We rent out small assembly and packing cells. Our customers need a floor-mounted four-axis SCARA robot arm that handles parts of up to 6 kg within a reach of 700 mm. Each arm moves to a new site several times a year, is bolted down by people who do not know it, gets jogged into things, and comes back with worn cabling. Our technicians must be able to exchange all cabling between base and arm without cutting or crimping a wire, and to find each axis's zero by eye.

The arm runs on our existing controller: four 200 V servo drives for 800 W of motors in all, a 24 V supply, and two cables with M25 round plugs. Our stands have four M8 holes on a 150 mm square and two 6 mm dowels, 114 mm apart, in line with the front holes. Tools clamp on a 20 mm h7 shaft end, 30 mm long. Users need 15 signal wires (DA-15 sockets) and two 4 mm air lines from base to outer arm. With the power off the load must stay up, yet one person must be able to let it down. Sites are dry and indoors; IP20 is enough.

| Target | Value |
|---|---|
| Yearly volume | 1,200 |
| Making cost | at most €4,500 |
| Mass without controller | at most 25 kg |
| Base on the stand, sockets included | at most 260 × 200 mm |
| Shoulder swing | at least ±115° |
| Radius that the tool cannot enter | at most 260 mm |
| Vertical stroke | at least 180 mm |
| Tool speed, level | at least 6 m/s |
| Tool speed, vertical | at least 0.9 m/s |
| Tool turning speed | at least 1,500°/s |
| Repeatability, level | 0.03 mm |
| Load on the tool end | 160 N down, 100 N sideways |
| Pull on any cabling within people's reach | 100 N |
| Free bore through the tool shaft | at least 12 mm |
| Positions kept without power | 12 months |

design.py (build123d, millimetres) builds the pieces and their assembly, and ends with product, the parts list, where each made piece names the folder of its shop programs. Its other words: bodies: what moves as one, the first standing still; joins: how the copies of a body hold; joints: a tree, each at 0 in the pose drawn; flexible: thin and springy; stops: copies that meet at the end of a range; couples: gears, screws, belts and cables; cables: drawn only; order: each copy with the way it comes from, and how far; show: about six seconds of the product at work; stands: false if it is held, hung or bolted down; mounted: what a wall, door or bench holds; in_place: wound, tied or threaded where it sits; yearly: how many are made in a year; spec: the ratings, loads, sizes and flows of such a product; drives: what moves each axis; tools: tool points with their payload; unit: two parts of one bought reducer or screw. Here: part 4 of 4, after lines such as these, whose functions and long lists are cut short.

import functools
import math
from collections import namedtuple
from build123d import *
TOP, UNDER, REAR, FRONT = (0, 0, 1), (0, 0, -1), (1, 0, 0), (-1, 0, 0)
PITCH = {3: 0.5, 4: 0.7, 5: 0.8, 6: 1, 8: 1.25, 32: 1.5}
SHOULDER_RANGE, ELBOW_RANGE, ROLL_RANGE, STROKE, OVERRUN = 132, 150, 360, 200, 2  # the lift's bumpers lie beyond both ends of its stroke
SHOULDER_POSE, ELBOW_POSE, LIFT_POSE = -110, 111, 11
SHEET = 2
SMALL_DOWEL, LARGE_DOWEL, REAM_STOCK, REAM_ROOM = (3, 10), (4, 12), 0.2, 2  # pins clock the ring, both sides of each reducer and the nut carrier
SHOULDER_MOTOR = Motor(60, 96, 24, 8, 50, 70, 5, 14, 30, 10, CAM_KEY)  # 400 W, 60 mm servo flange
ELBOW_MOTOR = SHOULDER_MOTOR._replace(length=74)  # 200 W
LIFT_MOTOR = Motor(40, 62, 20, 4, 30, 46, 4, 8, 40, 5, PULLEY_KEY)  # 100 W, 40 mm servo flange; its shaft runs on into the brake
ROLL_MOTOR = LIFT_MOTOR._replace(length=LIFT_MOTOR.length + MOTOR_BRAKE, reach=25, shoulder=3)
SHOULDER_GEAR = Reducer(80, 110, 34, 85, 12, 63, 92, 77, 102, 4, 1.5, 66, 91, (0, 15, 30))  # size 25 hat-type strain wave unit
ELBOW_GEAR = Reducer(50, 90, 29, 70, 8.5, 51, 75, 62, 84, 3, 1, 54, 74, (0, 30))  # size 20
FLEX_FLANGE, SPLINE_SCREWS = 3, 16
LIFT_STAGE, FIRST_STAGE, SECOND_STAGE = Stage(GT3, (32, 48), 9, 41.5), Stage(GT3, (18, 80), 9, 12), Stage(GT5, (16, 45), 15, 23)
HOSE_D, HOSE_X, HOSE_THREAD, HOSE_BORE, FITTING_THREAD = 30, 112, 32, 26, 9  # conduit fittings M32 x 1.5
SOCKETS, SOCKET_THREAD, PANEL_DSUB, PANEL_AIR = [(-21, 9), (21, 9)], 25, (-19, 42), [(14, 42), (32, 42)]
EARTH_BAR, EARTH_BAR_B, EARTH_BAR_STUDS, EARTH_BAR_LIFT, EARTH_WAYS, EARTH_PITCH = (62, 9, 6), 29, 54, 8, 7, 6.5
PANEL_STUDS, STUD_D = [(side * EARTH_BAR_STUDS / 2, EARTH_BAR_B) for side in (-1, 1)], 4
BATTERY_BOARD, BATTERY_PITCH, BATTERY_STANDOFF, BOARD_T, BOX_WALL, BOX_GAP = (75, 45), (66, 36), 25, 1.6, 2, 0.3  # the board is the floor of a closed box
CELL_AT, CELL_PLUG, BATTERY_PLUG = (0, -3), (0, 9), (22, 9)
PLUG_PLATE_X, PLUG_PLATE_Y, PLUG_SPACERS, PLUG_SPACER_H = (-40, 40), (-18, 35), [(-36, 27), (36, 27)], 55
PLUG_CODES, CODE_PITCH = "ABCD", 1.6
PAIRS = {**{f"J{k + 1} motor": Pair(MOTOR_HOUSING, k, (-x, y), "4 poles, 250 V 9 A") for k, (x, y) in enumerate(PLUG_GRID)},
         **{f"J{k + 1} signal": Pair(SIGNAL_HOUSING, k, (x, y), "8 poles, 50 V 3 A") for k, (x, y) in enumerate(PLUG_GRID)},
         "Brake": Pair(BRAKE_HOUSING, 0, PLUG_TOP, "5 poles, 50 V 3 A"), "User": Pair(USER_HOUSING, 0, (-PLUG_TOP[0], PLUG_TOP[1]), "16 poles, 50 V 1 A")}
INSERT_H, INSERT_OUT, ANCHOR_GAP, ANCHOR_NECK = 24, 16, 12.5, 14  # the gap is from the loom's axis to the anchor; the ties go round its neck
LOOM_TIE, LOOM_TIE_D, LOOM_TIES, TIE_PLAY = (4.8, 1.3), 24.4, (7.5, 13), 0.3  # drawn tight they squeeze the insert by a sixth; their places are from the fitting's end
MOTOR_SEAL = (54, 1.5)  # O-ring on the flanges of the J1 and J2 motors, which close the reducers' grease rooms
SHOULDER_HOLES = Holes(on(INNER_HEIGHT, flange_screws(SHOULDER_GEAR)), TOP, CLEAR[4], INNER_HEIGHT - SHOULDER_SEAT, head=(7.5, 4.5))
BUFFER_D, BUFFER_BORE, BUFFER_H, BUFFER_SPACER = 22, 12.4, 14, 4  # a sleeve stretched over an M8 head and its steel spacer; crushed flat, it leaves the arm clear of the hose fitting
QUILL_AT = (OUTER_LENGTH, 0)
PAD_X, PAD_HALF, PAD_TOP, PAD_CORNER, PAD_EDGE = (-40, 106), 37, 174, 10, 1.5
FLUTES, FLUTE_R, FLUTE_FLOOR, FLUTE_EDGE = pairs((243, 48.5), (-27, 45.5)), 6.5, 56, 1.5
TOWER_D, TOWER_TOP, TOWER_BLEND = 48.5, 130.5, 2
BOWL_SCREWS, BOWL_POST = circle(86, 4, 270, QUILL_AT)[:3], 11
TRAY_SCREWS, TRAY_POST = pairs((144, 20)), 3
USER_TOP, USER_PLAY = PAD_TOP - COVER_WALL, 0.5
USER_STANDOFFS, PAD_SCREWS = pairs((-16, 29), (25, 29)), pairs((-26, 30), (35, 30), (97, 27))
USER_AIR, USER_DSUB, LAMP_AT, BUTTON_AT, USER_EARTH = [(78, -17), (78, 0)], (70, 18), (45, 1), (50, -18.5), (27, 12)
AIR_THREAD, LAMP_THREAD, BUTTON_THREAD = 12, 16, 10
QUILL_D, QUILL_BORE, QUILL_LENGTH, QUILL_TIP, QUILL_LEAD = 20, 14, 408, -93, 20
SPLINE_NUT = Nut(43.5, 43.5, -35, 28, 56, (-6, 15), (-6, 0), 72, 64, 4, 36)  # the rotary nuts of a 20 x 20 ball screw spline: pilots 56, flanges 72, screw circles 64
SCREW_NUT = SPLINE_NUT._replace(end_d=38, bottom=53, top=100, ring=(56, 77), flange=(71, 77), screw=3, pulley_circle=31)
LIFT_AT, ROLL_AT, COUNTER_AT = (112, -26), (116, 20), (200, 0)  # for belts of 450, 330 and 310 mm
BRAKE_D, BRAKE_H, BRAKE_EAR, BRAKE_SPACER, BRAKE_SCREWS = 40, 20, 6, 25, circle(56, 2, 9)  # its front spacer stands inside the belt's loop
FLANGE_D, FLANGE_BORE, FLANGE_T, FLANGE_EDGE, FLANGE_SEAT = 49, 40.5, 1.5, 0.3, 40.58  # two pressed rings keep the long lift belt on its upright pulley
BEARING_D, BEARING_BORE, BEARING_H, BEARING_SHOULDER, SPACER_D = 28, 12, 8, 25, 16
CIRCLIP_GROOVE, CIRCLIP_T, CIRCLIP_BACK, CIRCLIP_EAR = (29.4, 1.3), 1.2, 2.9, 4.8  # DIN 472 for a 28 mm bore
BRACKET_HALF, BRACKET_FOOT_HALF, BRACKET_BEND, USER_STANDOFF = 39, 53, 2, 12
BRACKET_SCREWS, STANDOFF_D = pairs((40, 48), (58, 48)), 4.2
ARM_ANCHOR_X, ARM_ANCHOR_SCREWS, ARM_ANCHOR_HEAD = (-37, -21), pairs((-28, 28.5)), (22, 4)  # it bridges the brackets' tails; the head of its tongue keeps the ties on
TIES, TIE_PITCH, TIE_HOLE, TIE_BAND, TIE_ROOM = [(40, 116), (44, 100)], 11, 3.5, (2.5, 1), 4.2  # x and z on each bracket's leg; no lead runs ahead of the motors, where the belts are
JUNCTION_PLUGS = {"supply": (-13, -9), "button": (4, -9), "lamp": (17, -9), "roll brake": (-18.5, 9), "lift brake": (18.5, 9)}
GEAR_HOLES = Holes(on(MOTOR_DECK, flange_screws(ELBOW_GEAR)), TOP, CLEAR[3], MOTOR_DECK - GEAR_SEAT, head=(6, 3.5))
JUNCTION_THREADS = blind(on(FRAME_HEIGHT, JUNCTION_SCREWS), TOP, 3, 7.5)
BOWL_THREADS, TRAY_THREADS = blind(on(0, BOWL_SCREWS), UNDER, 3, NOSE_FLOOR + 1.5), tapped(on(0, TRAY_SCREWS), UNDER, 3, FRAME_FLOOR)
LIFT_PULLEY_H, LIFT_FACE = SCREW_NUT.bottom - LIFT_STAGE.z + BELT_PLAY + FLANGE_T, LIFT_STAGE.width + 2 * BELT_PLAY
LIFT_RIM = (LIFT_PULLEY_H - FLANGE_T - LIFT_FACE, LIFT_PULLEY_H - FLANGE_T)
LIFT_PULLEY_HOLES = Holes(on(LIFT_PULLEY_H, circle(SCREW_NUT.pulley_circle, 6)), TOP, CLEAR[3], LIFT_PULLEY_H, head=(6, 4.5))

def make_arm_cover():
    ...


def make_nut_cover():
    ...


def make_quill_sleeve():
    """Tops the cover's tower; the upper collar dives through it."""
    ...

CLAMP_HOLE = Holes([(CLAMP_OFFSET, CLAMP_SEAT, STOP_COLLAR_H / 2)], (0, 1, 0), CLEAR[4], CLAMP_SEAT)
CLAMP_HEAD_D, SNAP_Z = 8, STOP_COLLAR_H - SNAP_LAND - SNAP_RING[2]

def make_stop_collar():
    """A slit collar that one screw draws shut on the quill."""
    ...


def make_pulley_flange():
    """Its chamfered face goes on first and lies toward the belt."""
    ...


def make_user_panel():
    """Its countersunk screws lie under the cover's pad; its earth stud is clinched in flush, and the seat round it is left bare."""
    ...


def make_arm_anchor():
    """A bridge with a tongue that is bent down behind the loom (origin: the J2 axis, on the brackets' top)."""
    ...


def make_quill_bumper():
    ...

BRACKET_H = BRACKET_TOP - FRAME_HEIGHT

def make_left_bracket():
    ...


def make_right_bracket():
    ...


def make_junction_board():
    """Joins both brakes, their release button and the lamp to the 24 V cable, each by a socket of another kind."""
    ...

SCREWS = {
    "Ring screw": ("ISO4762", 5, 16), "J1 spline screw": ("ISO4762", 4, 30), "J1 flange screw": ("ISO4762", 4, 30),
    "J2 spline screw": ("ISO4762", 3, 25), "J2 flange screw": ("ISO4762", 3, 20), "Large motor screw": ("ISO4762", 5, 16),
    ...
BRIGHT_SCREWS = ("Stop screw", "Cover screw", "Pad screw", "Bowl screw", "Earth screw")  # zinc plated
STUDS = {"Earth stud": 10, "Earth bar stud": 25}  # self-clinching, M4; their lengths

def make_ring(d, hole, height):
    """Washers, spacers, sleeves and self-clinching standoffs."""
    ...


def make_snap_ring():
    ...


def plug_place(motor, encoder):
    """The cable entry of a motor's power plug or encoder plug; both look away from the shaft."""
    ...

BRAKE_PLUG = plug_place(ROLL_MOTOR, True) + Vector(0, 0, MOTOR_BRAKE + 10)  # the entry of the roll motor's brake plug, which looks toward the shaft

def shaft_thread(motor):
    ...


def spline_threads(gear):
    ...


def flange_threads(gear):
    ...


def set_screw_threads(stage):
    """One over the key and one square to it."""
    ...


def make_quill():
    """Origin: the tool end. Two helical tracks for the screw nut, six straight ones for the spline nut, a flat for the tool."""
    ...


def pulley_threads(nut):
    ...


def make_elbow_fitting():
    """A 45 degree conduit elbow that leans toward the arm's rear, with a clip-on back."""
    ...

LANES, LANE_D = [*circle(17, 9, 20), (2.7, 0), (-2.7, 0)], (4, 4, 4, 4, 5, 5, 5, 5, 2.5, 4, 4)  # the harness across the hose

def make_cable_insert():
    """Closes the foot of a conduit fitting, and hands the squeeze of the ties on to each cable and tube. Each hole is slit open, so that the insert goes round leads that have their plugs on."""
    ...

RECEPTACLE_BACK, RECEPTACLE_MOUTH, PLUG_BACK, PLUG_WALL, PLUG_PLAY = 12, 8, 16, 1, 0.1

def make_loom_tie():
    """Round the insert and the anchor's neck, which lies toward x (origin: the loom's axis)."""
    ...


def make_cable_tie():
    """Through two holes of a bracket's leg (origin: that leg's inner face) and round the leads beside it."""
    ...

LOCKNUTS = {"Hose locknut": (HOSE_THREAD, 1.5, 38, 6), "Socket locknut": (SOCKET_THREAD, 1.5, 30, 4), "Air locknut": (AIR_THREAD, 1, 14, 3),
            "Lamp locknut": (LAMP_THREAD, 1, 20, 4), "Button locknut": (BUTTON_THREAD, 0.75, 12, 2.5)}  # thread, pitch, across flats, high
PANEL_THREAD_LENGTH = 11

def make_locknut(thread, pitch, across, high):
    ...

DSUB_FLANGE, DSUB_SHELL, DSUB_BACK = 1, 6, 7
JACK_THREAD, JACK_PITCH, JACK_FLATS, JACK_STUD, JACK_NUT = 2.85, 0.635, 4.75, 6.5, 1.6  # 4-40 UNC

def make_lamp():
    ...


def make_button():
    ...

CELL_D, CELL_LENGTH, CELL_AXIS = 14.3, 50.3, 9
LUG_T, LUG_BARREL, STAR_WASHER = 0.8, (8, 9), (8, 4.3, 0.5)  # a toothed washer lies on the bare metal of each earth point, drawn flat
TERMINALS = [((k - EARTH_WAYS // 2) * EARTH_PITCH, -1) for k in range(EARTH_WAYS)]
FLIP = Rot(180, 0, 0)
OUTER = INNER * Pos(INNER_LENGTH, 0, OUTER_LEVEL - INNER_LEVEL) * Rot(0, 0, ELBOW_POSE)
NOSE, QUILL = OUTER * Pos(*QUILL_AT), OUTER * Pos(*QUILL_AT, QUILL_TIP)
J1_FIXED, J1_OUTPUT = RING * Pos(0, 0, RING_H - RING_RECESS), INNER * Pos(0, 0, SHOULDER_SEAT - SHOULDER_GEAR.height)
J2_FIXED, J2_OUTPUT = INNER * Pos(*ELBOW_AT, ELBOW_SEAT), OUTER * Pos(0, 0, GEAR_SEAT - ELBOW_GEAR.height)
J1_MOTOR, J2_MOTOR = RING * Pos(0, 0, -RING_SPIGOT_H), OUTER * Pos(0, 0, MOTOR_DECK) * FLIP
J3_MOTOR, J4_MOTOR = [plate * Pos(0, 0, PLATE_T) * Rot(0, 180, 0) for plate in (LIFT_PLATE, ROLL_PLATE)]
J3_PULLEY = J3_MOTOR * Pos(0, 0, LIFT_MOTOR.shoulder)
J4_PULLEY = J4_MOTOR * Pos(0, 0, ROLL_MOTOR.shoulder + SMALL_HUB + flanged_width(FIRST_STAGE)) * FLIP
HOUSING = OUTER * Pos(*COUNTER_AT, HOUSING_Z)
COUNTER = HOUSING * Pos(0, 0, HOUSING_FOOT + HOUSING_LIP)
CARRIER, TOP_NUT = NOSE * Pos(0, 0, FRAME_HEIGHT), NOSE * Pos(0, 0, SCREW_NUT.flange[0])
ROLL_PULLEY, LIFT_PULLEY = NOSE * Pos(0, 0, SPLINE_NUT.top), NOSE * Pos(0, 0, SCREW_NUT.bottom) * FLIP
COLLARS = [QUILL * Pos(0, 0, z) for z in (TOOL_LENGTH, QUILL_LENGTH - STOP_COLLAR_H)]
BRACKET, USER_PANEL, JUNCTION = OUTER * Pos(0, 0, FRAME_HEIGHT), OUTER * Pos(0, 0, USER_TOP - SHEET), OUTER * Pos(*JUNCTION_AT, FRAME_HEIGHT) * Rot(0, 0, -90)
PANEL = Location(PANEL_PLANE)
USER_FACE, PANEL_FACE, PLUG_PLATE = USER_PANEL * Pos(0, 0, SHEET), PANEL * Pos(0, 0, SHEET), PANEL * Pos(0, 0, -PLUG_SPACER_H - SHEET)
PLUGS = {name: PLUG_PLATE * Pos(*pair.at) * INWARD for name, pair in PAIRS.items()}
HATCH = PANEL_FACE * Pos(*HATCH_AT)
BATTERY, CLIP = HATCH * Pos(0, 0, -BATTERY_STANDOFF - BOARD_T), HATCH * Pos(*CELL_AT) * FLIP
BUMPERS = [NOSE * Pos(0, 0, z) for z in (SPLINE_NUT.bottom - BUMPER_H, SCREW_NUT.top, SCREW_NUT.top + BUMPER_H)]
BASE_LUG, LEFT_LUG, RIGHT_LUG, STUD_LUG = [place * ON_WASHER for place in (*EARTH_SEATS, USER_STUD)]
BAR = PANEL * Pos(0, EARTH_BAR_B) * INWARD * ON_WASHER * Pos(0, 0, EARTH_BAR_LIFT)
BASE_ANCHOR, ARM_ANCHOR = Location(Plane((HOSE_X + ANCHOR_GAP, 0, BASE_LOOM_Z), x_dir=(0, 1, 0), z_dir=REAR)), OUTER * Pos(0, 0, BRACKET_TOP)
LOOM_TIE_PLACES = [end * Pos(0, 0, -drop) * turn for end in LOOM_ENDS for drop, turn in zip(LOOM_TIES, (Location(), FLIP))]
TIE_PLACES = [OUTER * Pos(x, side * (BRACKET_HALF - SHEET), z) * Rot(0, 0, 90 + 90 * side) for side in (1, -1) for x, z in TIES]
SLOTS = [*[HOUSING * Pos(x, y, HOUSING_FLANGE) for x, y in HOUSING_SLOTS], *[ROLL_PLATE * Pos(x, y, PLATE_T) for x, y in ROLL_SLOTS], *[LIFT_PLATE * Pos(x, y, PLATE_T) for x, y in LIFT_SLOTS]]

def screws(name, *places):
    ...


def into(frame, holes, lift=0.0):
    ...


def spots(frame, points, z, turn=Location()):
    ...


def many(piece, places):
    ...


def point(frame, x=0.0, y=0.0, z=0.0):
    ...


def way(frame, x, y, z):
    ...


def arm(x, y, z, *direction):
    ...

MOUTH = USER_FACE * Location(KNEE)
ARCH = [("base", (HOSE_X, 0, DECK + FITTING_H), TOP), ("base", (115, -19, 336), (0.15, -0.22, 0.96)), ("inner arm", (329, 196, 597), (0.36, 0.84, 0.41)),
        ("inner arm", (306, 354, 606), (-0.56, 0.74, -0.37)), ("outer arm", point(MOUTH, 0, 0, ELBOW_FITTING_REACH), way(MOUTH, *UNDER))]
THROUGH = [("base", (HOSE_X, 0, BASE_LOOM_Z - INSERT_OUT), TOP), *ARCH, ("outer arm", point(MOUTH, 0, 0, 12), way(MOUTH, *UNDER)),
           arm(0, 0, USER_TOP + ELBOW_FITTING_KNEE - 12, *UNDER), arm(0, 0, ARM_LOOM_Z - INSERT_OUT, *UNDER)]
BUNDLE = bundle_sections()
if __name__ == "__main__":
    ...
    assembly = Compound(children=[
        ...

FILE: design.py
        *many(make_pulley_flange(), [LIFT_PULLEY * Pos(0, 0, LIFT_RIM[0] - FLANGE_T), LIFT_PULLEY * Pos(0, 0, LIFT_PULLEY_H) * FLIP]),  # Pulley flange
        *screws("Lift pulley screw", *into(LIFT_PULLEY, LIFT_PULLEY_HOLES)),  # Lift pulley screw
        QUILL * make_quill(),  # Quill-1
        *many(make_quill_bumper(), BUMPERS),  # Quill bumper
        *many(make_stop_collar(), COLLARS),  # Stop collar
        *screws("Collar screw", *[into(collar, CLAMP_HOLE)[0] for collar in COLLARS]),  # Collar screw
        COLLARS[1] * Pos(0, 0, SNAP_Z) * make_snap_ring(),  # Snap ring-1

        JUNCTION * make_junction_board(),  # Junction board-1
        *screws("Board screw", *into(OUTER, JUNCTION_THREADS, BOARD_T)),  # Board screw
        BRACKET * make_left_bracket(),  # Left bracket-1
        BRACKET * make_right_bracket(),  # Right bracket-1
        *screws("Bracket screw", *spots(BRACKET, BRACKET_SCREWS, SHEET)),  # Bracket screw
        *many(make_ring(STANDOFF_D, 3, USER_STANDOFF), spots(BRACKET, USER_STANDOFFS, BRACKET_H - SHEET)),  # Panel standoff
        *many(make_cable_tie(), TIE_PLACES),  # Cable tie
        ARM_ANCHOR * make_arm_anchor(),  # Arm loom anchor-1
        *screws("Arm anchor screw", *spots(ARM_ANCHOR, ARM_ANCHOR_SCREWS, SHEET)),  # Arm anchor screw
        *many(make_loom_tie(), LOOM_TIE_PLACES),  # Loom tie
        OUTER * make_nut_cover(),  # Nut cover-1
        *screws("Bowl screw", *into(OUTER, BOWL_THREADS, BOWL_POST)),  # Bowl screw
        *screws("Tray screw", *into(OUTER, TRAY_THREADS, TRAY_POST)),  # Tray screw
        OUTER * make_arm_cover(),  # Arm cover-1
        *screws("Cover screw", *spots(OUTER, FLUTES, FLUTE_FLOOR)),  # Cover screw
        NOSE * Pos(0, 0, TOWER_TOP) * make_quill_sleeve(),  # Quill sleeve-1
        USER_PANEL * make_user_panel(),  # User panel-1
        *screws("User panel screw", *spots(USER_FACE, USER_STANDOFFS, 0)),  # User panel screw
        *screws("Pad screw", *spots(OUTER, PAD_SCREWS, PAD_TOP)),  # Pad screw
        USER_FACE * make_elbow_fitting(),  # Elbow fitting-1
        *many(make_cable_insert(), [BUNDLE[0], BUNDLE[-1] * Pos(0, 0, -INSERT_H)]),  # Cable insert
        USER_PANEL * make_locknut(*LOCKNUTS["Hose locknut"]),  # Hose locknut-1
        USER_FACE * Pos(*LAMP_AT) * make_lamp(),  # Status lamp-1
        USER_PANEL * Pos(*LAMP_AT) * make_locknut(*LOCKNUTS["Lamp locknut"]),  # Lamp locknut-1
        USER_FACE * Pos(*BUTTON_AT) * make_button(),  # Brake release button-1
        USER_PANEL * Pos(*BUTTON_AT) * make_locknut(*LOCKNUTS["Button locknut"]),  # Button locknut-1
    ])


# ================================================================ the product
def copies(name, last, first=1):
    return [f"{name}-{k}" for k in range(first, last + 1)]


def one(*names):
    return [f"{name}-1" for name in names]


def made(name, material, finish):
    return {name: {"folder": name.lower().replace(" ", "_"), "material": material, "finish": finish}}


def bought(what, grams, finish, material="steel", threads=()):
    return {"bought": what, "grams": grams, "finish": finish, "material": material, **({"threads": list(threads)} if threads else {})}


def female(holes):
    return [{"male": False, "d": holes.d, "pitch": PITCH[holes.d], "from": list(p), "to": list(Vector(p) - Vector(holes.up) * holes.thread)} for p in holes.at]


def thread(d, pitch, length, male=True):
    return [{"male": male, "d": d, "pitch": pitch, "from": [0, 0, 0], "to": [0, 0, -length]}]


def inner_thread(d, pitch, mouth, end):
    return [{"male": False, "d": d, "pitch": pitch, "from": [0, 0, mouth], "to": [0, 0, end]}]


def motor_pieces(axis, motor, what, grams):
    return {f"{axis} stator": bought(what, grams[0], "black paint", "aluminium"), f"{axis} encoder": bought(what, grams[2], "black plastic", "PA6"),
            f"{axis} rotor": bought(what, grams[1], "steel", threads=female(shaft_thread(motor)) if motor.side > 40 else ())}


def reducer_pieces(axis, gear, size, grams):
    what = f"strain wave reducer, hat type, size {size}, {gear.ratio}:1, with crossed roller bearing"
    parts = (("circular spline", "blackened steel", ()), ("inner race", "steel", female(spline_threads(gear))), ("outer race", "steel", female(flange_threads(gear))), ("flexspline", "steel", ()), ("wave generator", "steel", ()))
    return {**{f"{axis} {part}": bought(what, mass, finish, threads=threads) for (part, finish, threads), mass in zip(parts, grams)},
            f"{axis} spline O-ring": {"bought": f"ORING {gear.spline_ring}x{gear.cord}"}, f"{axis} flange O-ring": {"bought": f"ORING {gear.flange_ring}x{gear.cord}"}}


def put(what, frame, direction, travel):
    return {"put": what, "from": [round(v, 6) for v in way(frame, *direction)], "travel": travel}


def down(what, travel=60):
    return {"put": what, "from": list(TOP), "travel": travel}


def up(what, travel=60):
    return {"put": what, "from": list(UNDER), "travel": travel}


def steered(what, *moves):
    """Moves in the outer arm, from the piece's place outward."""
    return {"put": what, "path": [[round(v, 3) for v in way(OUTER, *move)] for move in moves]}


def slackening(motor, follower, travel):
    """The move that takes a motor's pulley in between the runs of its belt."""
    return (Vector(follower) - Vector(motor)).normalized() * travel


def group(name, first, *steps):
    return {"group": name, "steps": [{"put": first}, *steps]}


def motor_parts(axis):
    return one(f"{axis} stator", f"{axis} rotor", f"{axis} encoder")


def reducer_parts(axis):
    return one(*[f"{axis} {part}" for part in ("circular spline", "inner race", "outer race", "flexspline", "wave generator")])


def hinge(name, on_body, moves, frame, span=None):
    return {"name": name, "type": "hinge", "on": on_body, "moves": moves, "at": list(point(frame)), "axis": list(TOP), **({"range": span} if span else {})}


def cable(d, finish, *stops):
    """stops: (body, point, direction); a direction that is left out follows the neighbours."""
    points = [Vector(stop[1]) for stop in stops]
    ways = [Vector(stop[2]) if len(stop) > 2 else (points[k] - points[k - 1]).normalized() + (points[k + 1] - points[k]).normalized() for k, stop in enumerate(stops)]
    return {"d": d, "finish": finish, "through": [[stop[0], [round(v, 2) for v in p], [round(v, 4) for v in w.normalized()]] for stop, p, w in zip(stops, points, ways)]}


def entry(body, frame, motor, encoder):
    return (body, point(frame, *(plug_place(motor, encoder) - Vector(0, 0, 4))), way(frame, *TOP))


def rear(at, depth=PANEL_THREAD_LENGTH, shift=(0, 0)):
    """A cable's start behind a socket of the connector panel."""
    return ("base", point(PANEL_FACE, at[0] + shift[0], at[1] + shift[1], -depth), FRONT)


def stop_at(body, frame, at, direction):
    return (body, point(frame, *at), way(frame, *direction))


def receptacle(name, x=0.0, y=0.0):
    return stop_at("base", PLUGS[name], (x, y, -RECEPTACLE_BACK), TOP)


def pigtail(d, finish, socket, name):
    """From a round socket of the connector panel to the back of a receptacle."""
    shift = (Vector(PAIRS[name].at) - Vector(socket)).normalized() * 7
    return cable(d, finish, rear(socket, shift=(shift.X, shift.Y)), receptacle(name))


def plugged(name):
    return stop_at("base", PLUGS[name], (0, 0, PLUG_BACK), TOP)


def terminal(k, direction=FRONT):
    """One of the earth bar's terminals, counted from the power socket's side."""
    return ("base", point(BAR, *TERMINALS[-1 - k], EARTH_BAR[2]), direction)


def loop(start, y, z):
    """A service loop from behind the connector panel: half a turn, which ends at y and z on its way back."""
    _, at, _ = start
    rise = Vector(at.X, y, z) - at
    return [start, ("base", at + rise / 2 + Vector(FRONT) * rise.length / 2, rise), ("base", at + rise, REAR)]


def side_loop(start, y, z):
    """A service loop that lies level, over the plug plate."""
    return [start, *loop(("base", Vector(84, start[1].Y, z), FRONT), y, z)]


def j1_lead(d, finish, name, encoder):
    """Its loop hangs beside the motor."""
    side = 1 if encoder else -1
    bight = [("base", (20, side * 42, 82), FRONT), ("base", (-4, side * 42, 56), UNDER), ("base", (14, side * 28, 26), (1, -side * 0.8, 0))]
    motor = entry("base", J1_MOTOR, SHOULDER_MOTOR, encoder)
    return cable(d, finish, plugged(name), *bight, ("base", (motor[1].X, motor[1].Y, 48), TOP), motor)


def cell_lead(finish, end):
    """From one end of the cell round to its plug, with slack to draw the cover out."""
    x, y = CELL_PLUG
    bight = [((end * 31, 3, -CELL_AXIS), (0, 1, 0)), ((end * 25, y, -CELL_AXIS + 1), (-end, 0, 0.3)), ((x + end * 9, y, -6), (-end, 0, 0))]
    return cable(1.2, finish, stop_at("base", CLIP, (end * CELL_LENGTH / 2, 0, CELL_AXIS), (end, 0, 0)), *[stop_at("base", HATCH, *stop) for stop in bight], stop_at("base", BATTERY, (x + end, y, BOARD_T + 6), UNDER))


def harness(lane, finish, starts, turn, *ends):
    """A lead of the loom, from the base through both fittings and the hose. lane: its place in the bundle; turn: the radius on which it bends toward its next stop under the user panel."""
    inside = [(stop[0], point(section, *LANES[lane]), stop[2]) for stop, section in zip(THROUGH, BUNDLE)]
    first, last = inside[0][1], inside[-1][1]
    rise = ("base", first - (Vector(REAR) + TOP) * (first.Z - starts[-1][1].Z), REAR)
    toward = Vector(ends[0][1].X - last.X, ends[0][1].Y - last.Y).normalized()
    return cable(LANE_D[lane], finish, *starts, rise, *inside, ("outer arm", last + (toward + UNDER) * turn, toward), *ends)


def tied_down(side, across):
    """A lead's way through both ties of one bracket."""
    return [arm(x + across, side * (BRACKET_HALF - SHEET - TIE_ROOM / 2), z, *UNDER) for x, z in TIES]


def board_plug(name, direction):
    return stop_at("outer arm", JUNCTION, (*JUNCTION_PLUGS[name], BOARD_T + 7), direction)


def flat_barrel(body, lug):
    return stop_at(body, lug, (13, 0, 2), FRONT)


def angled_barrel(body, lug, direction):
    return stop_at(body, lug, (LUG_BARREL[0], 0, LUG_BARREL[1]), direction)


def earthed(side, lug):
    """From a bracket's lower tie, behind its leg, to the frame's earth point on that side."""
    return arm(25, side * (BRACKET_HALF - SHEET - TIE_ROOM / 2), 64, *UNDER), angled_barrel("outer arm", lug, UNDER)


def approach(stop, radius):
    """The quarter turn into an upright plug on the outer arm, coming from the elbow's side; then the plug."""
    body, at, direction = stop
    along = Vector(at.X - point(OUTER).X, at.Y - point(OUTER).Y).normalized()
    return (body, at - (along + direction) * radius, along), stop


POWER, SIGNAL = SOCKETS
UNDER_PANEL, COVER_DODGE = USER_TOP - PANEL_THREAD_LENGTH, 9.5
WHITE, ORANGE, GREEN, BLACK, YELLOW = "#f1f1f1 paint", "orange rubber", "green rubber", "black rubber", "yellow rubber"
QUILL_SET, SPLINE_SET = "ball screw and spline shaft 20 x 20 with rotary nut", "rotary ball spline nut 20, matched to the shaft, on a keeper tube"
PLUG_COPIES = {part: one(*[f"{name} {part}" for name in PAIRS]) for part in ("receptacle", "plug")}
LIFT_LOWEST = LIFT_POSE - STROKE - 2 * OVERRUN
NUT_TURN = 360 / QUILL_LEAD  # degrees of the screw nut for each mm of lift

product = {
    "name": "Four-axis SCARA robot, 700 mm, 6 kg",
    "yearly": 1200,
    "pieces": {
        **made("Base", "aluminium A356", WHITE), **made("Inner arm", "aluminium A356", WHITE), **made("Outer arm frame", "aluminium A356", WHITE),
        **made("Arm cover", "ABS", "#f1f1f1 plastic"), **made("Nut cover", "ABS", "#f1f1f1 plastic"), **made("Quill sleeve", "ABS", "#f1f1f1 plastic"),
        **made("Shoulder ring", "steel C45", "nickel"), **made("Stop collar", "steel C45", "nickel"), **made("Countershaft", "steel C45", "blackened steel"),
        **made("Cam washer", "free-cutting steel 11SMnPb30", "blackened steel"), **made("Countershaft washer", "free-cutting steel 11SMnPb30", "blackened steel"),
        **made("Bearing spacer", "free-cutting steel 11SMnPb30", "blackened steel"), **made("Quill bumper", "rubber NBR", "black rubber"),
        **made("Nut carrier", "aluminium 6061-T6", "aluminium"), **made("Countershaft housing", "aluminium 6061-T6", "aluminium"),
        **made("Lift pulley", "aluminium 6061-T6", "aluminium"), **made("Roll pulley", "aluminium 6061-T6", "aluminium"), **made("Countershaft pulley", "aluminium 6061-T6", "aluminium"),
        **made("Pulley flange", "aluminium 6061-T6", "aluminium"), **made("Lift motor plate", "mild steel S235", "zinc steel"), **made("Roll motor plate", "mild steel S235", "zinc steel"),
        **made("Left bracket", "steel DC01", "zinc steel"), **made("Right bracket", "steel DC01", "zinc steel"),
        **made("User panel", "steel DC01", WHITE), **made("Connector panel", "steel DC01", WHITE), **made("Battery cover", "steel DC01", WHITE),
        **made("Bottom plate", "steel DC01", "zinc steel"), **made("Elbow lid", "aluminium 5052-H32", WHITE),
        **made("Plug plate", "steel DC01", "zinc steel"), **made("Battery box", "PVC", "grey plastic"),
        **made("Base loom anchor", "steel DC01", "zinc steel"), **made("Arm loom anchor", "steel DC01", "zinc steel"),
        **made("Battery board", "FR4", "green"), **made("Junction board", "FR4", "green"),
        **motor_pieces("J1", SHOULDER_MOTOR, "AC servo motor 200 V 400 W 1.27 N m, 60 mm flange, with oil seal and absolute encoder", (930, 300, 70)),
        **motor_pieces("J2", ELBOW_MOTOR, "AC servo motor 200 V 200 W 0.64 N m, 60 mm flange, with oil seal and absolute encoder", (630, 200, 70)),
        **motor_pieces("J3", LIFT_MOTOR, "AC servo motor 200 V 100 W 0.32 N m, 40 mm flange, long shaft, with absolute encoder", (360, 100, 40)),
        **motor_pieces("J4", ROLL_MOTOR, "AC servo motor 200 V 100 W 0.32 N m, 40 mm flange, with 24 V holding brake 0.32 N m and absolute encoder", (540, 125, 40)),
        **reducer_pieces("J1", SHOULDER_GEAR, 25, (210, 420, 350, 130, 200)), **reducer_pieces("J2", ELBOW_GEAR, 20, (110, 250, 220, 80, 150)),
        **{f"{axis} motor O-ring": {"bought": f"ORING {MOTOR_SEAL[0]}x{MOTOR_SEAL[1]}"} for axis in ("J1", "J2")},
        "Quill": bought(QUILL_SET, 480, "steel"),
        "Screw nut": bought(QUILL_SET, 350, "steel", threads=female(pulley_threads(SCREW_NUT))), "Screw nut bearing": bought(QUILL_SET, 20, "steel"), "Screw nut ring": bought(QUILL_SET, 180, "steel"),
        "Spline nut": bought(SPLINE_SET, 500, "steel", threads=female(pulley_threads(SPLINE_NUT))), "Spline nut bearing": bought(SPLINE_SET, 20, "steel"), "Spline nut ring": bought(SPLINE_SET, 180, "steel"),
        "Snap ring": {**bought("snap ring SW 20 for a shaft, 1.2 thick", 1, "blackened steel", "spring steel"), "flexible": True},
        "Lift brake": bought("spring-applied brake 24 V 6 W 0.5 N m", 150, "zinc steel"), "Brake disc": bought("spring-applied brake 24 V 6 W 0.5 N m", 20, "dark grey plastic"),
        "Lift motor pulley": bought("timing pulley 3GT, 32 teeth, bore 8 with keyway", 24, "aluminium", "aluminium", [t for holes in set_screw_threads(LIFT_STAGE) for t in female(holes)]),
        "Roll motor pulley": bought("timing pulley 3GT, 18 teeth, bore 8 with keyway", 8, "aluminium", "aluminium", [t for holes in set_screw_threads(FIRST_STAGE) for t in female(holes)]),
        "Countershaft pinion": bought("steel timing pulley 5GT, 16 teeth, bore 10 with keyway and counterbore", 45, "blackened steel"),
        "Lift belt": bought("timing belt 450-3GT-9", 10, BLACK, "rubber"), "First roll belt": bought("timing belt 330-3GT-9", 8, BLACK, "rubber"), "Second roll belt": bought("timing belt 310-5GT-15", 19, BLACK, "rubber"),
        "Bearing outer ring": {"bought": "BEARING 6001"}, "Bearing inner ring": {"bought": "BEARING 6001"},
        "Bearing circlip": {**bought(f"circlip for a bore DIN 472 {BEARING_D} x {CIRCLIP_T}", 1.8, "blackened steel", "spring steel"), "flexible": True},
        "Cam key": bought("parallel key DIN 6885 A 5 x 5 x 16", 3, "steel"), "Pulley key": bought("parallel key DIN 6885 A 3 x 3 x 14", 1, "steel"), "Countershaft key": bought("parallel key DIN 6885 A 3 x 3 x 12", 0.8, "steel"),
        "Large dowel": {"bought": "ISO2338 {}x{}".format(*LARGE_DOWEL)},
        "Small diamond pin": bought("hardened diamond locating pin {} x {}".format(*SMALL_DOWEL), 0.5, "steel"), "Large diamond pin": bought("hardened diamond locating pin {} x {}".format(*LARGE_DOWEL), 1, "steel"),
        "Stop buffer": bought(f"urethane sleeve {BUFFER_D} x {BUFFER_BORE} x {BUFFER_H}", 4.4, BLACK, "TPU"), "Buffer spacer": bought("spacer 13 x 8.4 x 4", 2.4, "blackened steel"), "Brake spacer": bought("spacer 7 x 3.2 x 25", 6, "zinc steel"),
        "Jack post": bought("D-sub jack post 4-40 UNC", 1, "nickel", "brass", [*thread(JACK_THREAD, JACK_PITCH, JACK_STUD), *inner_thread(JACK_THREAD, JACK_PITCH, DSUB_SHELL, 1.5)]),

        "Jack nut": bought("small hexagon nut 4-40 UNC", 0.2, "nickel", "brass", inner_thread(JACK_THREAD, JACK_PITCH, 0, JACK_NUT)),
        "Plug plate spacer": bought(f"hexagon spacer M4 x {PLUG_SPACER_H}, tapped at both ends", 13, "zinc steel", threads=inner_thread(4, PITCH[4], 0, 10) + inner_thread(4, PITCH[4], PLUG_SPACER_H, PLUG_SPACER_H - 10)),
        **{f"{name} receptacle": bought(f"crimp receptacle, {pair.rating}, key {PLUG_CODES[pair.code]}, snap-in", 3, "white plastic", "PA6") for name, pair in PAIRS.items()},
        **{f"{name} plug": bought(f"crimp plug with latch, {pair.rating}, key {PLUG_CODES[pair.code]}", 3, "white plastic", "PA6") for name, pair in PAIRS.items()},
        **{name: {"bought": f"STUD M{STUD_D}x{length}", "finish": "zinc steel"} for name, length in STUDS.items()},
        "Earth bar": bought(f"earth bar 6 x 9, {EARTH_WAYS} screw terminals", 26, "brass", "brass"),
        "Earth bar spacer": bought(f"hexagon spacer M4 x {EARTH_BAR_LIFT}, tapped through", 2, "nickel", "brass", inner_thread(STUD_D, PITCH[STUD_D], 0, EARTH_BAR_LIFT)),
        "Loom tie": {**bought(f"cable tie {LOOM_TIE[0]} wide, 220 N", 0.8, "white plastic", "PA6"), "flexible": True},
        "Earth nut": {"bought": "ISO4032 M4"}, "Toothed washer": bought("toothed lock washer DIN 6797 A 4.3", 0.1, "zinc steel"), "Cable tie": {**bought("cable tie 2.5 wide", 0.2, "white plastic", "PA6"), "flexible": True},
        "Slot washer": {"bought": "ISO7089 M4"}, "Battery standoff": {"bought": f"STANDOFF M3x{BATTERY_STANDOFF}"}, "Panel standoff": {"bought": f"STANDOFF M3x{USER_STANDOFF}"},
        "Straight fitting": bought("conduit fitting M32, straight", 40, "#262626 plastic", "PA6", thread(HOSE_THREAD, 1.5, FITTING_THREAD)),
        "Elbow fitting": bought("conduit fitting M32, 45 degrees, swivelling", 55, "#262626 plastic", "PA6", thread(HOSE_THREAD, 1.5, FITTING_THREAD)),
        "Cable insert": bought(f"slit multi-hole sealing insert for an M32 fitting, {INSERT_H} long", 11, BLACK, "rubber"),
        "Power socket": bought("circular socket M25 with D flat, 18 poles and earth, 250 V 10 A", 45, "nickel", "zinc", thread(SOCKET_THREAD, 1.5, PANEL_THREAD_LENGTH)),
        "Signal socket": bought("circular socket M25 with D flat, 26 poles, shielded", 45, "nickel", "zinc", thread(SOCKET_THREAD, 1.5, PANEL_THREAD_LENGTH)),
        "Air coupling": bought("bulkhead push-in union M12 for 4 mm tube", 12, "nickel", "brass", thread(AIR_THREAD, 1, PANEL_THREAD_LENGTH)),
        "User socket": bought("D-sub socket DA-15", 9, "nickel"), "Earth lug": bought("ring terminal M4", 1, "tin", "copper"), "Angled earth lug": bought("ring terminal M4, angled", 1, "tin", "copper"),
        "Status lamp": bought("LED dome lamp M16 24 V 0.5 W", 9, "white plastic", "PC", thread(LAMP_THREAD, 1, PANEL_THREAD_LENGTH)),
        "Brake release button": bought("momentary push button switch M10 24 V 1 A", 5, "dark grey plastic", "PA6", thread(BUTTON_THREAD, 0.75, PANEL_THREAD_LENGTH)),
        "Cell holder": bought("adhesive clip for a 14.5 mm cell", 1.5, "black plastic", "PA6"), "Backup cell": bought("lithium thionyl chloride cell ER14505 (AA) 3.6 V 2.4 Ah, with lead and keyed JST PH plug", 18, "purple plastic"),
        **{name: bought(f"locknut M{d} x {pitch}", round(0.007 * high * (0.87 * across**2 - 0.79 * d**2)), "nickel", "brass", thread(d, pitch, high, False)) for name, (d, pitch, across, high) in LOCKNUTS.items()},
        **{name: {"bought": f"{standard} M{d}x{length}", **({"finish": "zinc steel"} if name in BRIGHT_SCREWS else {})} for name, (standard, d, length) in SCREWS.items()},
    },
    "bodies": {
        "base": one("Base"),
        "J1 rotor": one("J1 rotor", "J1 wave generator", "Cam key", "Cam washer", "Cam screw"),
        "inner arm": [*one("Inner arm", "J1 outer race", "J1 flexspline", "J1 flange O-ring", "J2 circular spline", "J2 inner race", "J2 spline O-ring", "Elbow lid"),
                      *copies("J1 flange screw", len(SHOULDER_HOLES.at)), *copies("J2 spline screw", SPLINE_SCREWS), *copies("Lid screw", 4), *copies("Stop screw", 4, 3), *copies("Stop buffer", 2), *copies("Buffer spacer", 2), *copies("Buffer screw", 2),
                      *copies("Small diamond pin", 3, 2)],
        "outer arm": [*one("Outer arm frame", "J2 outer race", "J2 flexspline", "J2 flange O-ring", "J2 motor O-ring", "J2 stator", "J2 encoder", "J3 stator", "J3 encoder", "J4 stator", "J4 encoder", "Spline nut ring", "Screw nut ring",
                           "Nut carrier", "Countershaft housing", "Bearing circlip", "Roll motor plate", "Lift motor plate", "Lift brake", "Lift belt", "First roll belt", "Second roll belt", "Junction board", "Left bracket", "Right bracket",
                           "Nut cover", "Arm cover", "Quill sleeve", "User panel", "Elbow fitting", "Hose locknut", "Status lamp", "Lamp locknut", "Brake release button", "Button locknut", "Earth stud", "Arm loom anchor"),
                      "Cable insert-2", "Stop buffer-3", "Buffer spacer-3", "Buffer screw-3", "User socket-2", *copies("Air coupling", 4, 3), *copies("Air locknut", 4, 3),
                      *copies("Earth screw", 3, 2), "Earth nut-3", *copies("Toothed washer", 4, 2), *copies("Angled earth lug", 3), *copies("Cable tie", 4), *copies("Arm anchor screw", 2), *copies("Loom tie", 4, 3),
                      *copies("Jack post", 4, 3), *copies("Jack nut", 4, 3), *copies("Board screw", 8, 5), "Small diamond pin-4", "Large dowel-1", "Large diamond pin-2",
                      *copies("J2 flange screw", len(GEAR_HOLES.at)), *copies("Large motor screw", 8, 5), *copies("Spline nut screw", 6), *copies("Screw nut screw", 6), *copies("Carrier screw", 4),
                      *copies("Bearing outer ring", 2), *copies("Brake spacer", 2), *copies("Brake screw", 2), *copies("Small motor screw", 4), *copies("Slot washer", len(SLOTS)), *copies("Slot screw", 6), *copies("Housing screw", 4),
                      *copies("Bracket screw", 4), *copies("Panel standoff", 4), *copies("Bowl screw", 3), *copies("Tray screw", 2), *copies("Cover screw", 4), *copies("User panel screw", 4), *copies("Pad screw", len(PAD_SCREWS))],
        "J2 rotor": [*one("J2 rotor", "J2 wave generator"), "Cam key-2", "Cam washer-2", "Cam screw-2"],
        "spline nut": [*one("Spline nut", "Spline nut bearing", "Roll pulley", "Quill bumper"), *copies("Roll pulley screw", 6)],
        "quill": [*one("Quill", "Snap ring"), *copies("Stop collar", 2), *copies("Collar screw", 2)],
        "screw nut": [*one("Screw nut", "Screw nut bearing", "Lift pulley"), *copies("Quill bumper", 3, 2), *copies("Pulley flange", 2), *copies("Lift pulley screw", 6)],
        "J3 rotor": [*one("J3 rotor", "Lift motor pulley", "Brake disc"), "Pulley key-2", *copies("Pulley set screw", 4, 3)],
        "countershaft": [*one("Countershaft", "Bearing spacer", "Countershaft key", "Countershaft pulley", "Countershaft pinion"), *copies("Countershaft washer", 2), *copies("Countershaft screw", 2),
                         *copies("Wheel screw", 4), *copies("Bearing inner ring", 2)],
        "J4 rotor": [*one("J4 rotor", "Roll motor pulley", "Pulley key"), *copies("Pulley set screw", 2)],
    },
    "joins": [
        ["Bearing outer ring-1", "Countershaft housing-1", "press"], ["Bearing circlip-1", "Countershaft housing-1", "snap"], *[[ring, "Countershaft-1", "press"] for ring in copies("Bearing inner ring", 2)],
        *[[pin, seat_piece, "press"] for pin, seat_piece in zip(copies("Small diamond pin", 4) + copies("Large diamond pin", 2), one("Shoulder ring", "Inner arm", "Inner arm", "Outer arm frame", "Base", "Outer arm frame"))],
        ["Large dowel-1", "Outer arm frame-1", "press"],
        # the standoffs and the earth studs are self-clinching: the sheet flows into a groove behind their heads, which are not drawn
        *[[stud, "Connector panel-1", "press"] for stud in copies("Battery standoff", 4) + copies("Earth bar stud", 2)], ["Earth stud-1", "User panel-1", "press"],
        *[[stud, bracket, "press"] for stud, bracket in zip(copies("Panel standoff", 4), 2 * one("Left bracket", "Right bracket"))],
        *[[collar, "Quill-1", "clamp"] for collar in copies("Stop collar", 2)],
        ["Quill bumper-1", "Spline nut-1", "glue"], ["Quill bumper-2", "Screw nut-1", "glue"], ["Quill bumper-3", "Quill bumper-2", "glue"], ["Quill sleeve-1", "Arm cover-1", "glue"], ["Snap ring-1", "Quill-1", "snap"],
        *[[ring, "Lift pulley-1", "press"] for ring in copies("Pulley flange", 2)], *[[*pair, "press"] for pair in zip(copies("Stop buffer", 3), copies("Buffer screw", 3))],
        ["Cable insert-1", "Straight fitting-1", "press"], ["Cable insert-2", "Elbow fitting-1", "press"], ["Cell holder-1", "Battery cover-1", "glue"], ["Backup cell-1", "Cell holder-1", "snap"], ["Battery box-1", "Connector panel-1", "glue"],
        *[[housing, "Plug plate-1", "snap"] for housing in PLUG_COPIES["receptacle"]], *[[*pair, "snap"] for pair in zip(PLUG_COPIES["plug"], PLUG_COPIES["receptacle"])],
        *[[tie, bracket, "tie"] for tie, bracket in zip(copies("Cable tie", 4), one("Left bracket", "Left bracket", "Right bracket", "Right bracket"))],
        *[[tie, anchor, "tie"] for tie, anchor in zip(copies("Loom tie", 4), one("Base loom anchor", "Base loom anchor", "Arm loom anchor", "Arm loom anchor"))],
    ],
    "joints": [
        # the turning axes' ranges are the controller's; the buffers of J1 and J2 meet their stop screws about 2 degrees further on
        hinge("shoulder", "base", "inner arm", J1_OUTPUT, [-SHOULDER_RANGE - SHOULDER_POSE, SHOULDER_RANGE - SHOULDER_POSE]),
        hinge("elbow", "inner arm", "outer arm", J2_OUTPUT, [-ELBOW_RANGE - ELBOW_POSE, ELBOW_RANGE - ELBOW_POSE]),
        hinge("roll", "outer arm", "spline nut", NOSE, [-ROLL_RANGE, ROLL_RANGE]),
        {"name": "lift", "type": "slide", "on": "spline nut", "moves": "quill", "at": list(point(NOSE)), "axis": list(TOP), "range": [LIFT_LOWEST, LIFT_POSE]},
        hinge("shoulder rotor", "base", "J1 rotor", J1_MOTOR), hinge("elbow rotor", "outer arm", "J2 rotor", J2_MOTOR),
        hinge("screw nut", "outer arm", "screw nut", TOP_NUT), hinge("lift rotor", "outer arm", "J3 rotor", J3_MOTOR),
        hinge("countershaft", "outer arm", "countershaft", HOUSING), hinge("roll rotor", "outer arm", "J4 rotor", J4_MOTOR),
    ],
    "stops": [{"joint": "lift", "at": LIFT_POSE, "between": ["Stop collar-1", "Quill bumper-1"]}, {"joint": "lift", "at": LIFT_LOWEST, "between": ["Stop collar-2", "Quill bumper-3"]}],
    "couples": [
        {"follows": "shoulder rotor", "drive": "shoulder", "ratio": -SHOULDER_GEAR.ratio, "between": ["J1 wave generator-1", "J1 flexspline-1"], "unit": True},
        {"follows": "elbow rotor", "drive": "elbow", "ratio": -ELBOW_GEAR.ratio - 1, "between": ["J2 wave generator-1", "J2 flexspline-1"], "unit": True},
        {"follows": "screw nut", "drive": "lift", "ratio": -NUT_TURN, "between": ["Screw nut-1", "Quill-1"], "unit": True},
        {"follows": "lift rotor", "drive": "screw nut", "between": ["Lift motor pulley-1", "Lift pulley-1"], "belt": "Lift belt-1"},
        {"follows": "countershaft", "drive": "roll", "between": ["Countershaft pinion-1", "Roll pulley-1"], "belt": "Second roll belt-1"},
        {"follows": "roll rotor", "drive": "countershaft", "between": ["Roll motor pulley-1", "Countershaft pulley-1"], "belt": "First roll belt-1"},
    ],
    "drives": [
        {"joint": "shoulder", "by": motor_parts("J1")[:2], "rated": 60, "peak": 135, "speed": 375, "brake": False},
        {"joint": "elbow", "by": motor_parts("J2")[:2], "rated": 25, "peak": 55, "speed": 600, "brake": False},
        {"joint": "lift", "by": motor_parts("J3")[:2], "rated": 130, "peak": 390, "speed": 1100, "brake": True, "with": "roll"},
        {"joint": "roll", "by": motor_parts("J4")[:2], "rated": 3.6, "peak": 10, "speed": 2000, "brake": True},
    ],
    "tools": [{"on": "Quill-1", "at": list(point(QUILL)), "payload_kg": 6}],
    # The controller stands in a cabinet of its own (230 V, 1 kVA) and holds the fuses. Its two-channel stop circuit brakes J1 and J2 by their motors, then cuts the drives,
    #   which short the windings, and cuts both brake outputs. It does not cut the live 24 V rail.
    # Rails: motor phases 200 V from four drives, by the power socket: J1 2.8 A (8.4 peak), J2 1.6 A (4.8), J3 and J4 1.1 A (3.3), each in a cable of 4 x 0.5 mm2 with its earth core;
    #   5 V 0.2 A and a serial pair for each of the four encoders, by the signal socket; 3.6 V 0.2 mA for their turn counters, from the battery board;
    #   24 V by the power socket and one cable of five cores to the junction board: the lift and the roll brake output (0.25 A each), the lamp output, 0 V, and the live rail (0.5 A).
    #   The live rail feeds only the release button, by a 1 A fuse: while it is held both brakes are open, also after an emergency stop, and the shorted motors let the quill sink slowly.
    #   The twelve phases and these five cores take 17 of the power socket's 18 poles.
    # Earth: the power socket's earth contact leads to the earth bar, whose studs bond the connector panel. Its other six terminals take one conductor each: the four motors' earth cores,
    #   the wire to the base's boss, and the loom's wire to the right boss of the outer arm's frame. The left boss bonds the user panel's stud.
    #   Each point is bare metal, with a toothed washer and one lug. The inner arm holds nothing live. The user's 15 wires and two air tubes run from panel to panel.
    "cables": [
        cable(HOSE_D, "#262626 plastic", *ARCH),  # corrugated polyamide conduit, which swivels in its fittings; drawn smooth
        harness(5, ORANGE, loop(plugged("J2 motor"), -13, 128), 15, arm(40, 14, 115, *UNDER), entry("outer arm", J2_MOTOR, ELBOW_MOTOR, False)),
        harness(1, GREEN, loop(plugged("J2 signal"), 29, 125), 13, arm(36, -12, 120, *UNDER), entry("outer arm", J2_MOTOR, ELBOW_MOTOR, True)),
        harness(6, ORANGE, loop(plugged("J3 motor"), -19, 126), 16, *approach(entry("outer arm", J3_MOTOR, LIFT_MOTOR, False), 16)),
        harness(0, GREEN, loop(plugged("J3 signal"), 18, 123), 20, *approach(entry("outer arm", J3_MOTOR, LIFT_MOTOR, True), 14)),
        harness(7, ORANGE, loop(plugged("J4 motor"), 3, 124), 16, *approach(entry("outer arm", J4_MOTOR, ROLL_MOTOR, False), 21)),
        harness(3, GREEN, loop(plugged("J4 signal"), -16, 132), 13, *approach(entry("outer arm", J4_MOTOR, ROLL_MOTOR, True), 13)),
        harness(10, BLACK, loop(plugged("Brake"), -3, 126), 14, *tied_down(1, 2), board_plug("supply", UNDER)),
        harness(4, "grey rubber", loop(plugged("User"), 7, 129), 16, *approach(arm(*USER_DSUB, USER_TOP - DSUB_BACK, *TOP), 24)),
        harness(9, "blue plastic", side_loop(rear(PANEL_AIR[0]), -10, 134), 13, *approach(arm(*USER_AIR[0], UNDER_PANEL, *TOP), 16)),
        harness(2, "blue plastic", side_loop(rear(PANEL_AIR[1]), 7, 129), 20, *approach(arm(*USER_AIR[1], UNDER_PANEL, *TOP), 26)),
        harness(8, YELLOW, side_loop(terminal(6), -42, 138), 16, *tied_down(-1, -3), *earthed(-1, RIGHT_LUG)),
        *[pigtail(3, ORANGE, POWER, f"J{k} motor") for k in range(1, 5)], *[pigtail(3, GREEN, SIGNAL, f"J{k} signal") for k in range(1, 5)],
        pigtail(3, BLACK, POWER, "Brake"), cable(5, "grey rubber", rear(PANEL_DSUB, DSUB_BACK), receptacle("User")),
        j1_lead(5, ORANGE, "J1 motor", False), j1_lead(4, GREEN, "J1 signal", True),
        *[cable(2, YELLOW, terminal(k), receptacle(f"J{axis} motor", 0, 3)) for k, axis in enumerate((3, 1, 4, 2))],
        cable(2.5, YELLOW, *loop(rear(POWER, shift=(9, 0)), TERMINALS[4][0], terminal(4)[1].Z)[:2], terminal(4, REAR)),
        cable(2.5, YELLOW, terminal(5), ("base", (106, 0, 92), UNDER), ("base", (103, 0, 66), UNDER), ("base", (72, 4, 44), (-1, 0.3, -0.7)), ("base", (74, 16, 26), (1, 0, -0.4)), flat_barrel("base", BASE_LUG)),
        cable(2.5, YELLOW, angled_barrel("outer arm", STUD_LUG, TOP), *tied_down(1, -3), *earthed(1, LEFT_LUG)),
        cell_lead("red rubber", 1), cell_lead(BLACK, -1),
        cable(2, "red rubber", stop_at("base", BATTERY, (*BATTERY_PLUG, -6), UNDER), ("base", (100, 22, 74), TOP), (*rear(SIGNAL, shift=(0, -8))[:2], REAR)),
        cable(2.5, BLACK, board_plug("lift brake", TOP), arm(70, -28, 72, 0.2, -1, 0), arm(72, -38, 61, *UNDER), arm(73, -37, 28, *UNDER), arm(LIFT_AT[0] - BRAKE_D / 2, LIFT_AT[1], 13, *REAR)),
        cable(2.5, BLACK, board_plug("roll brake", TOP), stop_at("outer arm", J4_MOTOR, BRAKE_PLUG, UNDER)),
        *[cable(2.5, BLACK, arm(*at, UNDER_PANEL, *UNDER), *tied_down(-1, across), board_plug(name, UNDER)) for name, at, across in (("button", BUTTON_AT, 3), ("lamp", LAMP_AT, 0))],
    ],
    # Every screw in a drive goes in with medium threadlocker. A motor's endless belt is laid round its large pulley first, and the motor's pulley then enters the slack loop.
    # The second roll belt is laid between the pinion's flanges first; with the housing slid forward, the roll pulley, which has no flange, is then lowered into its loop.
    # The loom comes finished and tested, in its hose, on the user panel. That panel is screwed to the brackets and wired with the arm open; the cover then comes down
    # along the hose and over the elbow fitting. The loom's base end goes last through its fitting; it is tied to its anchor through the rear window,
    # and plugged into the plug plate with the connector panel held behind that window.
    "order": [
        {"put": one("Base")}, down(one("Large diamond pin"), 20),
        group("J1 motor", motor_parts("J1"), put(one("Cam key"), J1_MOTOR, REAR, 15)),
        group("J1 reducer", reducer_parts("J1"), up(one("J1 spline O-ring"), 10), down(one("J1 flange O-ring"), 10)),
        group("J1 drive", one("Shoulder ring"), down(one("Small diamond pin"), 20), down(["@J1 reducer"]), up(copies("J1 spline screw", SPLINE_SCREWS)), up(one("J1 motor O-ring"), 10), up(["@J1 motor"]), up(copies("Large motor screw", 4), 130),
              down(one("Cam washer")), down(one("Cam screw"))),
        down(["@J1 drive"], 160), down(copies("Ring screw", 8)), down(copies("Stop screw", 2)),
        group("inner arm", one("Inner arm"), up(["Small diamond pin-2"], 40), down(["Small diamond pin-3"], 20), up(copies("Buffer spacer", 2)), up(copies("Buffer screw", 2)), up(copies("Stop buffer", 2)), down(copies("Stop screw", 4, 3))),
        down(["@inner arm"]), down(copies("J1 flange screw", len(SHOULDER_HOLES.at))),
        group("J2 motor", motor_parts("J2"), put(["Cam key-2"], J2_MOTOR, REAR, 15)),
        group("J2 reducer", reducer_parts("J2"), up(one("J2 spline O-ring"), 10), down(one("J2 flange O-ring"), 10)),
        group("countershaft", one("Countershaft"), put(one("Countershaft key"), COUNTER, REAR, 30), down(one("Countershaft pinion"), 30), down(one("Countershaft washer"), 20), down(one("Countershaft screw"), 20),
              up(one("Countershaft pulley"), 40), down(copies("Wheel screw", 4), 40), up(["Bearing outer ring-2", "Bearing inner ring-2"], 30)),
        group("countershaft unit", one("Countershaft housing"), down(one("Bearing outer ring", "Bearing inner ring"), 30), down(one("Bearing circlip"), 30), down(one("Bearing spacer"), 30), down(["@countershaft"], 40),
              up(["Countershaft washer-2"], 20), up(["Countershaft screw-2"], 20)),
        group("J4 motor", motor_parts("J4"), put(one("Pulley key"), J4_MOTOR, REAR, 25), up(one("Roll motor pulley")), put(["Pulley set screw-1"], J4_PULLEY, REAR, 25), put(["Pulley set screw-2"], J4_PULLEY, (0, 1, 0), 25)),
        group("roll motor", one("Roll motor plate"), down(["@J4 motor"]), down(copies("Small motor screw", 2), 120)),
        group("lift motor", one("Lift motor plate"), down(motor_parts("J3")), down(copies("Small motor screw", 4, 3), 100), put(["Pulley key-2"], J3_MOTOR, REAR, 40), up(one("Lift motor pulley")),
              put(["Pulley set screw-3"], J3_PULLEY, REAR, 40), put(["Pulley set screw-4"], J3_PULLEY, (0, 1, 0), 40)),
        group("lift pulley", one("Lift pulley"), down(["Pulley flange-1"], 20), up(["Pulley flange-2"], 20)),
        group("lift drive", one("Quill", "Screw nut", "Screw nut bearing", "Screw nut ring"), up(one("Nut carrier"), 180), down(copies("Screw nut screw", 6)), up(["@lift pulley"], 180), up(copies("Lift pulley screw", 6)),
              down(["Quill bumper-2"], 220), down(["Quill bumper-3"], 220), down(["Stop collar-2"]), down(one("Snap ring"), 20), put(["Collar screw-2"], QUILL, (0, 1, 0), 30),
              {"put": one("Lift belt"), "in_place": "wound"}, steered(["@lift motor"], slackening(LIFT_AT, QUILL_AT, 60), (0, 0, 80)), up(copies("Brake spacer", 2)), up(one("Lift brake", "Brake disc")), up(copies("Brake screw", 2))),
        group("left bracket", one("Left bracket"), up(copies("Panel standoff", 4)[::2], 30)), group("right bracket", one("Right bracket"), up(copies("Panel standoff", 4)[1::2], 30)),
        group("outer arm", one("Outer arm frame"), up(["Small diamond pin-4"], 30), down(["Large dowel-1", "Large diamond pin-2"], 20), up(["@J2 reducer"]), down(copies("J2 flange screw", len(GEAR_HOLES.at))),
              down(one("J2 motor O-ring"), 40), down(["@J2 motor"], 80), down(copies("Large motor screw", 8, 5), 110), up(["Cam washer-2"]), up(["Cam screw-2"]), up(["Buffer spacer-3"]), up(["Buffer screw-3"]), up(["Stop buffer-3"]),
              up(one("Spline nut", "Spline nut bearing", "Spline nut ring")), up(copies("Spline nut screw", 6)),
              down(["@countershaft unit"], 90), down(copies("Slot washer", 4)), down(copies("Housing screw", 4)), {"put": one("First roll belt"), "in_place": "wound"}, {"put": one("Second roll belt"), "in_place": "wound"},
              down(one("Roll pulley")), down(copies("Roll pulley screw", 6)),
              steered(["@roll motor"], slackening(ROLL_AT, COUNTER_AT, 8), (0, 0, 80)), down(copies("Slot washer", 7, 5)), down(copies("Slot screw", 3)),
              down(["@lift drive"], 200), down(copies("Carrier screw", 4)), down(copies("Slot washer", 10, 8)), down(copies("Slot screw", 6, 4)), down(one("Junction board")), down(copies("Board screw", 8, 5)),
              down(["@left bracket"], 110), down(["@right bracket"], 110), down(copies("Bracket screw", 4)), down(one("Arm loom anchor"), 30), down(copies("Arm anchor screw", 2), 20),
              up(one("Quill bumper"), 70), up(one("Nut cover"), 110), up(copies("Bowl screw", 3) + copies("Tray screw", 2)), up(one("Stop collar")), put(one("Collar screw"), QUILL, (0, 1, 0), 30)),
        down(["@outer arm"]), up(copies("J2 spline screw", SPLINE_SCREWS), 70), up(one("Elbow lid")), up(copies("Lid screw", 4)),
        group("user panel", one("User panel"), down(one("Earth stud"), 20), down([*one("Elbow fitting", "Status lamp", "Brake release button"), "User socket-2", *copies("Air coupling", 4, 3)]),
              up([*one("Hose locknut", "Lamp locknut", "Button locknut"), "Cable insert-2", "Toothed washer-4", *copies("Air locknut", 4, 3)]), down(copies("Jack post", 4, 3)), up(copies("Jack nut", 4, 3)),
              up(["Angled earth lug-3"], 20), up(["Earth nut-3"], 20)),
        down(["@user panel"]), down(copies("User panel screw", 4), 90), down(copies("Toothed washer", 3, 2)), down(copies("Angled earth lug", 2), 30), down(copies("Earth screw", 3, 2)),
        *[{"put": [tie], "in_place": "tied"} for tie in copies("Loom tie", 4, 3)], {"put": copies("Cable tie", 4), "in_place": "tied"},
        group("cover", one("Arm cover"), down(one("Quill sleeve"))),
        steered(["@cover"], (0, 0, 25), (-COVER_DODGE, 0, 6), (0, 0, 70), (COVER_DODGE, 0, 0), (0, 0, 180)), down(copies("Cover screw", 4), 130), down(copies("Pad screw", len(PAD_SCREWS)), 15),
        down(one("Straight fitting")), {"put": one("Base loom anchor"), "path": [[-2, 0, 0], [0, 0, -30], [40, 0, 0]]}, put(copies("Base anchor screw", 2), PANEL, TOP, 30),
        up(one("Cable insert"), 30), *[{"put": [tie], "in_place": "tied"} for tie in copies("Loom tie", 2)],
        group("plug plate", one("Plug plate"), put(PLUG_COPIES["receptacle"], PANEL, TOP, 30)),
        group("connector panel", one("Connector panel"), put(copies("Battery standoff", 4) + copies("Earth bar stud", 2), PANEL, TOP, 30), put([*one("Power socket", "Signal socket", "User socket"), *copies("Air coupling", 2)], PANEL, TOP, 30),
              put([*copies("Socket locknut", 2), *copies("Air locknut", 2)], PANEL, UNDER, 30), put(copies("Jack post", 2), PANEL, TOP, 20), put(copies("Jack nut", 2), PANEL, UNDER, 20),
              put(copies("Toothed washer", 6, 5), PANEL, UNDER, 30), put(copies("Earth bar spacer", 2), PANEL, UNDER, 30), put(one("Earth bar"), PANEL, UNDER, 20), put(copies("Earth nut", 2), PANEL, UNDER, 20),
              put(one("Battery box"), PANEL, UNDER, 30), put(one("Battery board"), PANEL, UNDER, 30), put(copies("Board screw", 4), PANEL, UNDER, 20),
              put(copies("Plug plate spacer", 2), PANEL, UNDER, 30), put(copies("Plug plate screw", 2), PANEL, TOP, 20), put(["@plug plate"], PANEL, UNDER, 30), put(copies("Plug plate screw", 4, 3), PANEL, UNDER, 20),
              put(PLUG_COPIES["plug"], PANEL, UNDER, 20)),
        put(["@connector panel"], PANEL, TOP, 90), put(copies("Panel screw", 6), PANEL, TOP, 20),
        group("battery cover", one("Battery cover"), put(one("Cell holder"), PANEL, UNDER, 20), put(one("Backup cell"), PANEL, UNDER, 20)), put(["@battery cover"], PANEL, TOP, 30), put(copies("Hatch screw", 4), PANEL, TOP, 20),
        up(one("Toothed washer"), 30), up(one("Earth lug"), 30), up(one("Earth screw"), 40), up(one("Bottom plate"), 20), up(copies("Floor screw", 6), 20),
    ],
    "show": [
        {"move": {"lift": -150}, "seconds": 0.6}, {"move": {"lift": 0}, "seconds": 0.6},
        {"move": {"shoulder": 95, "elbow": -50, "roll": 180}, "seconds": 1.3}, {"move": {"lift": -150}, "seconds": 0.6},
        {"move": {"roll": 270}, "seconds": 0.5}, {"move": {"lift": 0}, "seconds": 0.6}, {"move": {"shoulder": 0, "elbow": 0, "roll": 0}, "seconds": 1.5},
    ],
    "stands": False,
    "mounted": one("Base"),
    "spec": {"grams": 19000, "ip": 20, "volts": 200, "watts": 800,
             "loads": [{"on": "Quill-1", "newtons": 160, "way": list(UNDER), "at": list(point(QUILL))},  # the payload and a push of 100 N
                       {"on": "Quill-1", "newtons": 100, "way": [0, 1, 0], "at": list(point(QUILL))},  # the payload as it speeds up
                       {"on": "Elbow fitting-1", "newtons": 100, "way": list(REAR), "at": list(point(MOUTH))}]},  # a pull at the hose
}
